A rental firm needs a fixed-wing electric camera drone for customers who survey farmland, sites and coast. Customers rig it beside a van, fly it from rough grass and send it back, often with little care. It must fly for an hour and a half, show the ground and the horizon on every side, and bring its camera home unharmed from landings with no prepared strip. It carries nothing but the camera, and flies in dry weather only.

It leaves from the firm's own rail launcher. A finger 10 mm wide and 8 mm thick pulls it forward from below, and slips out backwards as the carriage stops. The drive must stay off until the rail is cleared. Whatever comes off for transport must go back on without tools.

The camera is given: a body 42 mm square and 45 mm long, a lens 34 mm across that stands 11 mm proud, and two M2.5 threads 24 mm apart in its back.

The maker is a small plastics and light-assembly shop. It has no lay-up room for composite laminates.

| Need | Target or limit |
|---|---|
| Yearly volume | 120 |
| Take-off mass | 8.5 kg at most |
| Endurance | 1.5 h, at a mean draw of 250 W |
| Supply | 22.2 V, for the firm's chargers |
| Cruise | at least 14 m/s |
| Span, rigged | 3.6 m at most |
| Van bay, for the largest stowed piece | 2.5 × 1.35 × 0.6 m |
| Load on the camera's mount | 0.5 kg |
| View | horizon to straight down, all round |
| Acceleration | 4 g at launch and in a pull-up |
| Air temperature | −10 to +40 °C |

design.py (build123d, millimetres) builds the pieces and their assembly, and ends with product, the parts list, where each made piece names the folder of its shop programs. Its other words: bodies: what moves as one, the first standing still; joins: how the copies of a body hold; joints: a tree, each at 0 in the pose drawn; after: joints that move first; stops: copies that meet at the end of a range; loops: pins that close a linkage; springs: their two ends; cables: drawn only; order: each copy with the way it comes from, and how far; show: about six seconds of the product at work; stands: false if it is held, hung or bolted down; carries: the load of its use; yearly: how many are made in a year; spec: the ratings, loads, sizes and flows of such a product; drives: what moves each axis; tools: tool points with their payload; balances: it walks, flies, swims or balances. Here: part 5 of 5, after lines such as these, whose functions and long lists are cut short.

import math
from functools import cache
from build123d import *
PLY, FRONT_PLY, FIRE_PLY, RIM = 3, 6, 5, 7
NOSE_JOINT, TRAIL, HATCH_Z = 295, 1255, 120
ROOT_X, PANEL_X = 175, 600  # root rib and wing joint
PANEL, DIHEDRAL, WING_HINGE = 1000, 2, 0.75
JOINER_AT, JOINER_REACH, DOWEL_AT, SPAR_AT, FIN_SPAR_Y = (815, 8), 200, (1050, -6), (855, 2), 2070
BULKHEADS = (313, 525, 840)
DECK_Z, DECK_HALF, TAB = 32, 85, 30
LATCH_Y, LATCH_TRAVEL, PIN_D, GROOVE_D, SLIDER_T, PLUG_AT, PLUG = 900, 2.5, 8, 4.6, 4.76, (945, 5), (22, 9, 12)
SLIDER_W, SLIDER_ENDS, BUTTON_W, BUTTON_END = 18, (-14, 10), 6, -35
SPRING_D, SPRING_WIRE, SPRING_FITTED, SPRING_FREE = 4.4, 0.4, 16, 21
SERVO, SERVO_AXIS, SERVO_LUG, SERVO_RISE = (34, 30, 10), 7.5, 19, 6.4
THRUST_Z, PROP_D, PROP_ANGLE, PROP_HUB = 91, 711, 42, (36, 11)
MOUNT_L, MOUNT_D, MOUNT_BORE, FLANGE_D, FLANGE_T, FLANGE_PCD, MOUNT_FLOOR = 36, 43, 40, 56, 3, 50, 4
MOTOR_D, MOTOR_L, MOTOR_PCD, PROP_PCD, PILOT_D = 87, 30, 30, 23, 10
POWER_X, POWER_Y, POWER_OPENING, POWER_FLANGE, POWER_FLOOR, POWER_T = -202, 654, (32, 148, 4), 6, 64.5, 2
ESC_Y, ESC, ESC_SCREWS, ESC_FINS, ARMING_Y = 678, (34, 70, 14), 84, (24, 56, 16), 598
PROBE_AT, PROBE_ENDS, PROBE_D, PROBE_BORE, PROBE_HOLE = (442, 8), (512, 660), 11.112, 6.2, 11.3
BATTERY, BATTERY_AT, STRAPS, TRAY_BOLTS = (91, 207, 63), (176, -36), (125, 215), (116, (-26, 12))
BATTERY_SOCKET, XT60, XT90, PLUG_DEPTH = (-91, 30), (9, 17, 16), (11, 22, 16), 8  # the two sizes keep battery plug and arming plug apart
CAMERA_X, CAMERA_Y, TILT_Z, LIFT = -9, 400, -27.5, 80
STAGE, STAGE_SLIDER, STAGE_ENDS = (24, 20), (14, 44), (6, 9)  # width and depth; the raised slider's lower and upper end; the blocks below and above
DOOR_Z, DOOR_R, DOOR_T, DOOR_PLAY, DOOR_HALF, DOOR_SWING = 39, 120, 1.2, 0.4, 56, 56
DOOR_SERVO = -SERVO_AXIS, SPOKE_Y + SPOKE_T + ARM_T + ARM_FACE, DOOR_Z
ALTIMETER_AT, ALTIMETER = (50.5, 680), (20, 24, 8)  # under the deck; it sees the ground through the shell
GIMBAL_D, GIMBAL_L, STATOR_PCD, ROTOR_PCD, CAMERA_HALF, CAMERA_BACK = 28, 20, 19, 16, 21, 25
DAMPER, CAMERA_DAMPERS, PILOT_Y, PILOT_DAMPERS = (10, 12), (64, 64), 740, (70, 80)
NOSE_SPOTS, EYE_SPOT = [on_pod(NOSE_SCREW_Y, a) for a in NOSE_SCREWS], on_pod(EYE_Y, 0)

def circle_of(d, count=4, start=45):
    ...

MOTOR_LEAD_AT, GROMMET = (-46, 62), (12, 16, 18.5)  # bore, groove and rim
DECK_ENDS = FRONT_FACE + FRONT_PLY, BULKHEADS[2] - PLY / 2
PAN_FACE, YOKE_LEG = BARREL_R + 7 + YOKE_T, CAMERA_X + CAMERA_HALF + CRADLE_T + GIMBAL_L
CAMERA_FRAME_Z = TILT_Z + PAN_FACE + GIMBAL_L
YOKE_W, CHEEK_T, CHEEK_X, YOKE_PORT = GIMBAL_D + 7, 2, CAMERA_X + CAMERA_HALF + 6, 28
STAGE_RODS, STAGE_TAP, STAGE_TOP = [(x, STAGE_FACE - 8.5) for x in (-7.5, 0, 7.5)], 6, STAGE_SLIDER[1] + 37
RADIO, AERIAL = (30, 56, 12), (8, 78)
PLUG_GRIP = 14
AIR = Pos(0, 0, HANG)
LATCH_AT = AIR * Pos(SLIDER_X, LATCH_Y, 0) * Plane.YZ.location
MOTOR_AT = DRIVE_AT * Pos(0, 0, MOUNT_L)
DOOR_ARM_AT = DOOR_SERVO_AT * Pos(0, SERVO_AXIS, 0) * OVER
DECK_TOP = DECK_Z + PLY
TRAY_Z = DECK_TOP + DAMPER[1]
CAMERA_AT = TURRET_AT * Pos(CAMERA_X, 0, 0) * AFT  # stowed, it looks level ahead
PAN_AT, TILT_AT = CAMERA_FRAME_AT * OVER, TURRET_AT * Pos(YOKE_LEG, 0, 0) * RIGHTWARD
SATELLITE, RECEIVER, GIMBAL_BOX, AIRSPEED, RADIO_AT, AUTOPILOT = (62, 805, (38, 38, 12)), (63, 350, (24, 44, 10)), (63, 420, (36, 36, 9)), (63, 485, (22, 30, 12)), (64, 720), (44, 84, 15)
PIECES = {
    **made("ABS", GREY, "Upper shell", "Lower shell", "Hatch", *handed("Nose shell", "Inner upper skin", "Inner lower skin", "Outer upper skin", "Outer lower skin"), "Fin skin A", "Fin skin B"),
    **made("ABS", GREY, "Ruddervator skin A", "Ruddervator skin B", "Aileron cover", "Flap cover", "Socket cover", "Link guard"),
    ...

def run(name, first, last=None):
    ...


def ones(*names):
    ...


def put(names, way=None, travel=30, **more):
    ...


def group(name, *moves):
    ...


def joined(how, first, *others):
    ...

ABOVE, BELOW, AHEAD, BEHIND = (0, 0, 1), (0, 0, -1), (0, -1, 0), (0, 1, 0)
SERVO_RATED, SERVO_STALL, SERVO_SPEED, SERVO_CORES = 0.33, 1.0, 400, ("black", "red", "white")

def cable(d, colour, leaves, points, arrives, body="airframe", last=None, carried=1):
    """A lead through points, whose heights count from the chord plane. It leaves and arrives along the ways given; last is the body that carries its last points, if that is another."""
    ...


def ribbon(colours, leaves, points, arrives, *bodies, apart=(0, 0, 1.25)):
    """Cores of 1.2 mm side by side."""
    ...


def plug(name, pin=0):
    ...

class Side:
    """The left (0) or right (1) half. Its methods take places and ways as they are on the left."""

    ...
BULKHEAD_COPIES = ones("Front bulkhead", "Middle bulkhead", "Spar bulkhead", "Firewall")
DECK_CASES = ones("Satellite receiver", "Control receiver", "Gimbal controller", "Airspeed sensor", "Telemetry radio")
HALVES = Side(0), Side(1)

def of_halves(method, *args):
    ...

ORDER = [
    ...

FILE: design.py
    group("hatch", put("Hatch-1"), put("Hatch end-1", BELOW, 90), put("Hatch frame-1", BELOW), put("Hatch gasket-1", BELOW), put("Hatch tongue-1", BELOW)),
    put("@hatch", path=[[0, 10, 0], [0, 0, 80]]), put(run("Thumb screw", 1, 2), BEHIND, 12),
    put("Propeller-1", BEHIND), put("Propeller cap-1", BEHIND), put(run("Propeller screw", 1, 4), BEHIND),
    put("Battery-1", ABOVE), put(run("Battery strap", 1, 2), in_place="tied"), put("Battery plug-1", AHEAD),
    group("nose", put("Nose spine-1"), put("Eye insert-1", EYE_SPOT.z_dir), *[put(half("Nose shell"), half.out) for half in HALVES], put("Eye bolt-1", EYE_SPOT.z_dir)), put("@nose", AHEAD, 250),
    *[put(f"Nose screw-{k + 1}", spot.z_dir) for k, spot in enumerate(NOSE_SPOTS)],
    # The arming plug goes in last, on the launcher, and comes out first; it lies 700 ahead of the propeller.
    put("Arming plug-1", ABOVE),
]

POWER_D, PIN, ARMING_PIN, (PACK_X, PACK_Z) = 5.5, 3.6, 5.5, BATTERY_SOCKET
ARMING_FOOT, ESC_FOOT, ESC_ENDS = POWER_FLOOR + POWER_T - XT90[2], POWER_FLOOR - ESC[2], (ESC_Y - ESC[1] / 2, ESC_Y + ESC[1] / 2)
MOTOR_LEADS = [*zip([POWER_D] * 3, ("red", "yellow", "blue"), circle_of(POWER_D / math.sin(math.pi / 3), 3, 58)), (1.8, "black", circle_of(9.4, 1, 118)[0])]
PILOT_TOP, SLIP_RING_TOP, GIMBAL_BACK, SLIP_RING_FOOT = TRAY_Z + PLY + AUTOPILOT[2], CAMERA_FRAME_Z + 16, GIMBAL_BOX[1] + GIMBAL_BOX[2][1] / 2, PAN_FACE + GIMBAL_L - 7


def in_turret(*points):
    return [(x, CAMERA_Y, TILT_Z + z) for x, z in points]


def top_of(case, dx=0, dy=0):
    return case[0] + dx, case[1] + dy, DECK_TOP + case[2][2]


# Supply rails
#   22.2 V, 56 A peak: battery and its protection board > battery plug > power board's shunt and capacitors > arming plug > speed controller > three phase leads > motor.
#     Plus and minus lie side by side, away from the compass. Pulling the arming plug cuts the motor and leaves the servos live.
#   22.2 V: power board > a fuse for each of its three converters (3 A, 3 A and 2 A), and one of 2 A for the gimbal controller.
#   7.4 V, 3 A, one rail a side: power board > wing loom > wing plug > aileron and flap servos; power board > tail lead > ruddervator servo. Each servo holds its driver and encoder.
#   5 V, 3 A: power board > autopilot > satellite receiver, control receiver, airspeed sensor and radar altimeter; power board > telemetry radio. Either servo rail backs up the autopilot through a diode.
#   12 V, 1.5 A: gimbal controller > lift motor and limit switches; gimbal controller > pan motor and encoder; gimbal controller > slip ring > tilt motor and encoder, and the camera through the tilt shaft.
#   7.4 V, 1 A: gimbal controller > door servo. The controller opens the door before it lowers the turret, and shuts it once the lift's upper limit switch has closed.
# The thin fourth motor lead is the index sensor's, by which the controller parks the propeller level for the belly landing and for views aft.
# The slip ring's twelve cores are drawn as six, and the wing loom's four as one cable
# The autopilot sends the servos' pulses through the power board, and commands the speed controller and the gimbal controller by leads of their own.
CABLES = [
    *[lead for colour, pin in (("red", PIN), ("black", -PIN)) for lead in (
        cable(POWER_D, colour, ABOVE, [(pin - 10, 240, BATTERY_AT[1] + BATTERY[2]), (-34, 228, 58 + pin), (-72, 226, 48 + pin), (PACK_X, 258, PACK_Z + pin + 2),
                                       (PACK_X, DECK_ENDS[0] - XT60[2] - PLUG_GRIP, PACK_Z + pin)], BEHIND),
        cable(POWER_D, colour, BEHIND, [(PACK_X, DECK_ENDS[0], PACK_Z + pin), (PACK_X, 360, 40 + pin), (-72, 450, 68 + pin), (-48, BULKHEADS[1], 86 + pin), (-30, 556, 86 + pin), plug("battery", pin)], BELOW))],
    cable(POWER_D, "red", ABOVE, [plug("motor", -PIN), (-54, 638, 83), (-102, 628, 58), (-140, 610, 28), (-180, 596, 24), (POWER_X, ARMING_Y - ARMING_PIN, ARMING_FOOT)], ABOVE),
    cable(POWER_D, "red", BELOW, [(POWER_X, ARMING_Y + ARMING_PIN, ARMING_FOOT), (POWER_X, 632, 22), (POWER_X, ESC_ENDS[0] + 16, ESC_FOOT)], ABOVE),
    cable(POWER_D, "black", ABOVE, [plug("motor", PIN), (-54, 645, 83), (-102, 635, 58), (-138, 620, 28), (-170, 632, 20), (POWER_X + 10, ESC_ENDS[0] + 8, ESC_FOOT)], ABOVE),
    *[cable(d, colour, BEHIND, [*[(x + dx, y, z + dz) for x, y, z in ((POWER_X + 11, ESC_ENDS[1], ESC_FOOT + 7), (-ROOT_X, 756, 50), (-92, BULKHEADS[2], 60), (-66, DOWEL_AT[0], 58))],
                                *[(MOTOR_LEAD_AT[0] + dx, y, MOTOR_LEAD_AT[1] + dz) for y in (TRAIL - 40, TRAIL - FIRE_PLY - 2, TRAIL, TRAIL + 3)],
                                (-26 * math.cos(turn), TRAIL + MOUNT_L, THRUST_Z - 26 * math.sin(turn))], (0.8, 1, 0.5))
      for d, colour, (dx, dz) in MOTOR_LEADS for turn in [0.57 - (0.85 * dz - 0.53 * dx) / 12]],
    cable(2, "black", (-1, 0, 0), [(-AUTOPILOT[0] / 2, PILOT_Y, PILOT_TOP - 7), (-90, 722, 59), (POWER_X + ESC[0] / 2, ESC_ENDS[1] - 12, ESC_FOOT + 7)], (-1, 0, 0)),
    cable(2, "black", (1, 0, 0), [(AUTOPILOT[0] / 2, PILOT_Y + 26, PILOT_TOP - 7), (48, 780, 59), top_of(SATELLITE, 0, -8)], BELOW),
    cable(3.5, "black", ABOVE, [plug("autopilot"), (6, 684, 84), (0, 710, PILOT_TOP)], BELOW),
    cable(2, "red", ABOVE, [plug("radio"), (44, 668, 70), (76, 690, 68), (RADIO_AT[0] + 9, RADIO_AT[1] - 6, DECK_TOP + RADIO[2])], BELOW),
    cable(2, "black", (1, 0, 0), [(AUTOPILOT[0] / 2, RADIO_AT[1], PILOT_TOP - 7), (48, RADIO_AT[1], 61), (RADIO_AT[0], RADIO_AT[1], DECK_TOP + RADIO[2])], BELOW),
    *[cable(2, "black", ABOVE, [(4 * k - 14, 722, PILOT_TOP), (4 * k - 8, 690, 98), (30 + 4 * k, 600, 94), (36 + 4 * k, BULKHEADS[1], 88), (x - 3, y + 22, z + 30), (x, y, z)], BELOW)
      for k, (x, y, z) in enumerate((top_of(RECEIVER), top_of(GIMBAL_BOX, 8, -8), top_of(AIRSPEED, 0, -8)), 1)],
    cable(2.5, "red", ABOVE, [plug("gimbal"), (30, 548, 72), (42, 500, 68), (54, 450, 64), top_of(GIMBAL_BOX, -6, 10)], BELOW),
    cable(2, "black", ABOVE, [top_of(GIMBAL_BOX, -10, -12), (40, 380, 82), (12, 340, 97), (*STAGE_RODS[1], STAGE_TOP)], BELOW),
    # The two leads to the lift hang in loops from the height of mid-stroke, so that they are as long as they need to be at both ends.
    cable(3, "black", BEHIND, [(51, GIMBAL_BACK, DECK_TOP + 7), (49, 458, 44), (38, 492, 43), (31, 508, 30), (26, 492, 17), (20, 446, 57), (6, 413, 72), (0, CAMERA_Y, SLIP_RING_TOP)], BELOW, last="camera lift", carried=3),
    cable(2.5, "black", BEHIND, [(47.5, GIMBAL_BACK, DECK_TOP + 3), (43, 455, 38), (38, 476, 31), (38, 502, 10), (32, 490, -4), (12, 446, 35), (0, CAMERA_Y + GIMBAL_D / 2, CAMERA_FRAME_Z - 3.5)], AHEAD, last="camera lift", carried=2),
    *ribbon(SERVO_CORES, ABOVE, [top_of(GIMBAL_BOX, -13, 14), (43, 452, 58), (14, 496, 58), (0, 510, 47), (DOOR_SERVO[0], DOOR_SERVO[1] + SERVO[0] / 2, DOOR_Z)], AHEAD, apart=(1.25, 0, 0)),
    *ribbon(("red", "yellow", "blue"), BELOW, in_turret((-0.7, SLIP_RING_FOOT), (-0.7, 47), (1, 42.2), (6, 40.2), (20, 39), (29, 32), (33, 22), (YOKE_LEG - 3.5, GIMBAL_D / 2)), BELOW, "camera pan", apart=(0, 1.25, 0)),
    *ribbon(SERVO_CORES, BELOW, in_turret((0.7, SLIP_RING_FOOT), (0.7, 47.5), (2.2, 43.6), (6, 42.2), (22, 41), (33, 32), (41, YOKE_PORT - 1), (46, 16), (45, 5), (40, 0.3), (YOKE_LEG - 2, 0), (CAMERA_X + CAMERA_HALF, 0)),
            (-1, 0, 0), "camera pan", "camera tilt", apart=(0, 1.25, 0)),
    cable(2, "black", (-1, 0, 0), [(ALTIMETER_AT[0] - ALTIMETER[0] / 2, ALTIMETER_AT[1], DECK_Z - 4), (24, 678, 29), (13, 676, 42), (12, 685, 55), (12, PILOT_Y - AUTOPILOT[1] / 2, PILOT_TOP - 7)], BEHIND),
    *[cable(2.8, "white", BEHIND, [*[(PROBE_AT[0], y, PROBE_AT[1] + dz) for y in (PROBE_ENDS[0] + 40, PROBE_ENDS[1] - 10, PROBE_ENDS[1] + 6)], (426, 698, 8 + dz), (380, 710, 8 + dz), (ROOT_X, 700, 8 + dz), (112, 655, 30 + dz),
                                   (96, 565, 50 + dz), (74, BULKHEADS[1], 47 + dz), (AIRSPEED[0] + 3, AIRSPEED[1] + AIRSPEED[2][1] / 2, DECK_TOP + 6 + dz)], AHEAD) for dz in (1.45, -1.45)],  # pitot and static hoses
    *of_halves(Side.cables),
]

product = {
    "name": "Twin-boom pusher camera aircraft",
    "yearly": 120,
    "pieces": PIECES,
    "bodies": {"airframe": ["Deck-1"], "propeller": [*ones("Motor rotor", "Propeller", "Propeller cap"), *run("Propeller screw", 1, 4)],
               "camera lift": [*ones("Lift slider", "Carriage", "Camera frame", "Gimbal stator", "Slip ring"), *[name for row in (("Carriage screw", 1, 4), ("Damper", 1, 4), ("Damper screw", 1, 4), ("Damper screw", 9, 12), ("Gimbal screw", 1, 4)) for name in run(*row)]],
               "camera pan": [*ones("Gimbal rotor", "Slip ring rotor", "Yoke", "Turret cup"), "Gimbal stator-2", *run("Counterweight", 1, 4), *run("Gimbal screw", 5, 12), *run("Cup screw", 1, 2)],
               "camera tilt": ["Gimbal rotor-2", *ones("Cradle", "Camera"), *run("Gimbal screw", 13, 18)],
               "camera door": ["Servo output-7", "Servo arm-7", *ones("Turret door", "Hub screw", "Spoke screw")], **HALVES[0].bodies(), **HALVES[1].bodies()},
    # "glue" is foam tape under the cases and the autopilot, epoxy on carbon, and a tough methacrylate on the skins
    # "press" is heat-setting for the inserts, prongs for the tee nuts and sprung contacts for the plugs; "tie" is hook and loop
    "joins": [*[pair for row in (
        ("Deck-1", *BULKHEAD_COPIES[:3], *DECK_CASES, "Radar altimeter-1"), ("Front bulkhead-1", "Power socket-1"), ("Coaming-1", *BULKHEAD_COPIES[1:], "Upper shell-1"), ("Upper shell-1", *BULKHEAD_COPIES, "Nose ring-1", "Lower shell-1"),
        ("Lower shell-1", *BULKHEAD_COPIES, "Nose ring-1", "Belly skid-1", "Door frame-1"), ("Belly skid-1", *BULKHEAD_COPIES[1:3]), ("Power tray-1", "Inner upper skin right-1", "Root rib-2", "Arming socket-1"),
        ("Nose ring-1", "Front bulkhead-1"), ("Battery pad-1", "Battery tray-1"), ("Autopilot-1", "Avionics tray-1"), ("Slip ring-1", "Camera frame-1"), ("Yoke-1", *run("Counterweight", 1, 4)),
        ("Hatch frame-1", *ones("Hatch", "Hatch end", "Hatch gasket", "Hatch tongue")), ("Hatch end-1", "Hatch-1"), ("Probe block-1", "Boom rib-1", "Probe holder-1"), ("Pitot probe-1", "Probe holder-1"))
        for pair in joined("glue", *row)],
        *joined("press", "Nose ring-1", *run("Nose insert", 1, 4)), ["Nose spine-1", "Eye insert-1", "press"], ["Power socket-1", "Battery plug-1", "press"], ["Arming socket-1", "Arming plug-1", "press"],
        *[pair for strap in run("Battery strap", 1, 2) for pair in joined("tie", strap, "Battery-1", "Battery tray-1")], *of_halves(Side.joins)],
    "joints": [{"name": "propeller", "type": "hinge", "on": "airframe", "moves": "propeller", "at": list((MOTOR_AT * Pos(0, 0, MOTOR_L / 2)).position), "axis": AHEAD},
               {"name": "camera door", "type": "hinge", "on": "airframe", "moves": "camera door", "at": list((DOOR_ARM_AT * Pos(SERVO[0] / 2 - 4, 0, 0)).position), "axis": BEHIND, "range": [0, DOOR_SWING]},
               {"name": "camera lift", "type": "slide", "on": "airframe", "moves": "camera lift", "at": list((AIR * Pos(*STAGE_RODS[1], sum(STAGE_SLIDER) / 2)).position), "axis": BELOW, "range": [0, LIFT],
                "after": {"camera door": DOOR_SWING}},
               {"name": "camera pan", "type": "hinge", "on": "camera lift", "moves": "camera pan", "at": list((PAN_AT * Pos(0, 0, GIMBAL_L / 2)).position), "axis": ABOVE},
               {"name": "camera tilt", "type": "hinge", "on": "camera pan", "moves": "camera tilt", "at": list((TILT_AT * Pos(0, 0, GIMBAL_L / 2)).position), "axis": [1, 0, 0], "range": [0, 90]},
               *of_halves(Side.joints)],
    "loops": of_halves(Side.loops),
    "stops": [{"joint": half.latch, "at": at, "between": [half("Latch slider"), half("Latch housing")]} for half in HALVES for at in (0, LATCH_TRAVEL)]
    + [{"joint": "camera lift", "at": at, "between": ones("Lift slider", "Lift stage")} for at in (0, LIFT)],
    "springs": [{"copy": half("Latch spring"), "from": [half.latch, half.at(LATCH_AT * Pos(0, SLIDER_ENDS[1], 0))], "to": ["airframe", half.at(LATCH_AT * Pos(0, SLIDER_ENDS[1] + SPRING_FITTED, 0))]} for half in HALVES],
    "drives": [{"joint": "propeller", "by": ones("Motor stator", "Motor rotor"), "rated": 1.8, "peak": 2.8, "speed": 3600 * 6},
               {"joint": "camera lift", "by": ones("Lift stage", "Lift slider"), "rated": 20, "peak": 40, "speed": 40},
               {"joint": "camera door", "by": ["Servo-7", "Servo output-7"], "rated": SERVO_RATED, "peak": SERVO_STALL, "speed": SERVO_SPEED},
               *[{"joint": joint, "by": [f"Gimbal stator-{k}", f"Gimbal rotor-{k}"], "rated": 0.05, "peak": 0.1, "speed": 120} for k, joint in ((1, "camera pan"), (2, "camera tilt"))],
               *of_halves(Side.drives)],
    "tools": [{"on": "Cradle-1", "at": list(CAMERA_AT.position), "payload_kg": 0.5}],
    "cables": CABLES,
    "order": ORDER,

    "show": [{"move": {"propeller": 360, "left flap": -15, "right flap": -15, "left ruddervator": -20, "right ruddervator": -20}, "seconds": 0.5},
             {"move": {"propeller": 720, "left flap": 0, "right flap": 0, "left ruddervator": 0, "right ruddervator": 0, "camera door": DOOR_SWING}, "seconds": 0.4, "steady": True},
             {"move": {"propeller": 2520, "camera lift": LIFT, "camera tilt": 20}, "seconds": 2, "steady": True},
             {"move": {"propeller": 3420, "left aileron": 20, "right aileron": -15, "left ruddervator": 25, "right ruddervator": -25, "camera pan": 110, "camera tilt": 45}, "seconds": 1, "steady": True},
             {"move": {"propeller": 4320, "left aileron": -15, "right aileron": 20, "left ruddervator": -25, "right ruddervator": 25, "camera pan": 220, "camera tilt": 90}, "seconds": 1, "steady": True},
             {"move": {"propeller": 6120, "left aileron": 0, "right aileron": 0, "left ruddervator": 0, "right ruddervator": 0, "left flap": -35, "right flap": -35,
                       "camera lift": 0, "camera pan": 360, "camera tilt": 0}, "seconds": 2, "steady": True},
             {"move": {"propeller": 6480 - PROP_ANGLE, "left flap": 0, "right flap": 0, "camera door": 0}, "seconds": 0.5}],
    "carries": [{"on": ["Battery tray-1"], "newtons": 100}, {"on": ["Battery tray-1"], "newtons": 100, "way": BEHIND}],  # the battery at 4 g, in a pull-up and at launch
    # A rail launcher throws it by the hook in its skid, with the propeller parked level until the rail is cleared.
    # It lands on the skid and the tail's heels with propeller parked, turret up, door shut and flaps up: the autopilot raises them, in 0.1 s, when the radar altimeter reads 1 m.
    # Should a flap ever be caught down, its servo's clutch lets it fold up.
    # It flies in dry weather; only the hatch has a gasket, and the hinge gaps, the door's seat and the firewall's slots are open to the air.
    "balances": True,
    "stands": False,
    "spec": {"size": [2 * (PANEL_X + PANEL), None, None], "grams": 8500, "volts": 22.2, "watts": 250, "run_hours": 1.5},
}
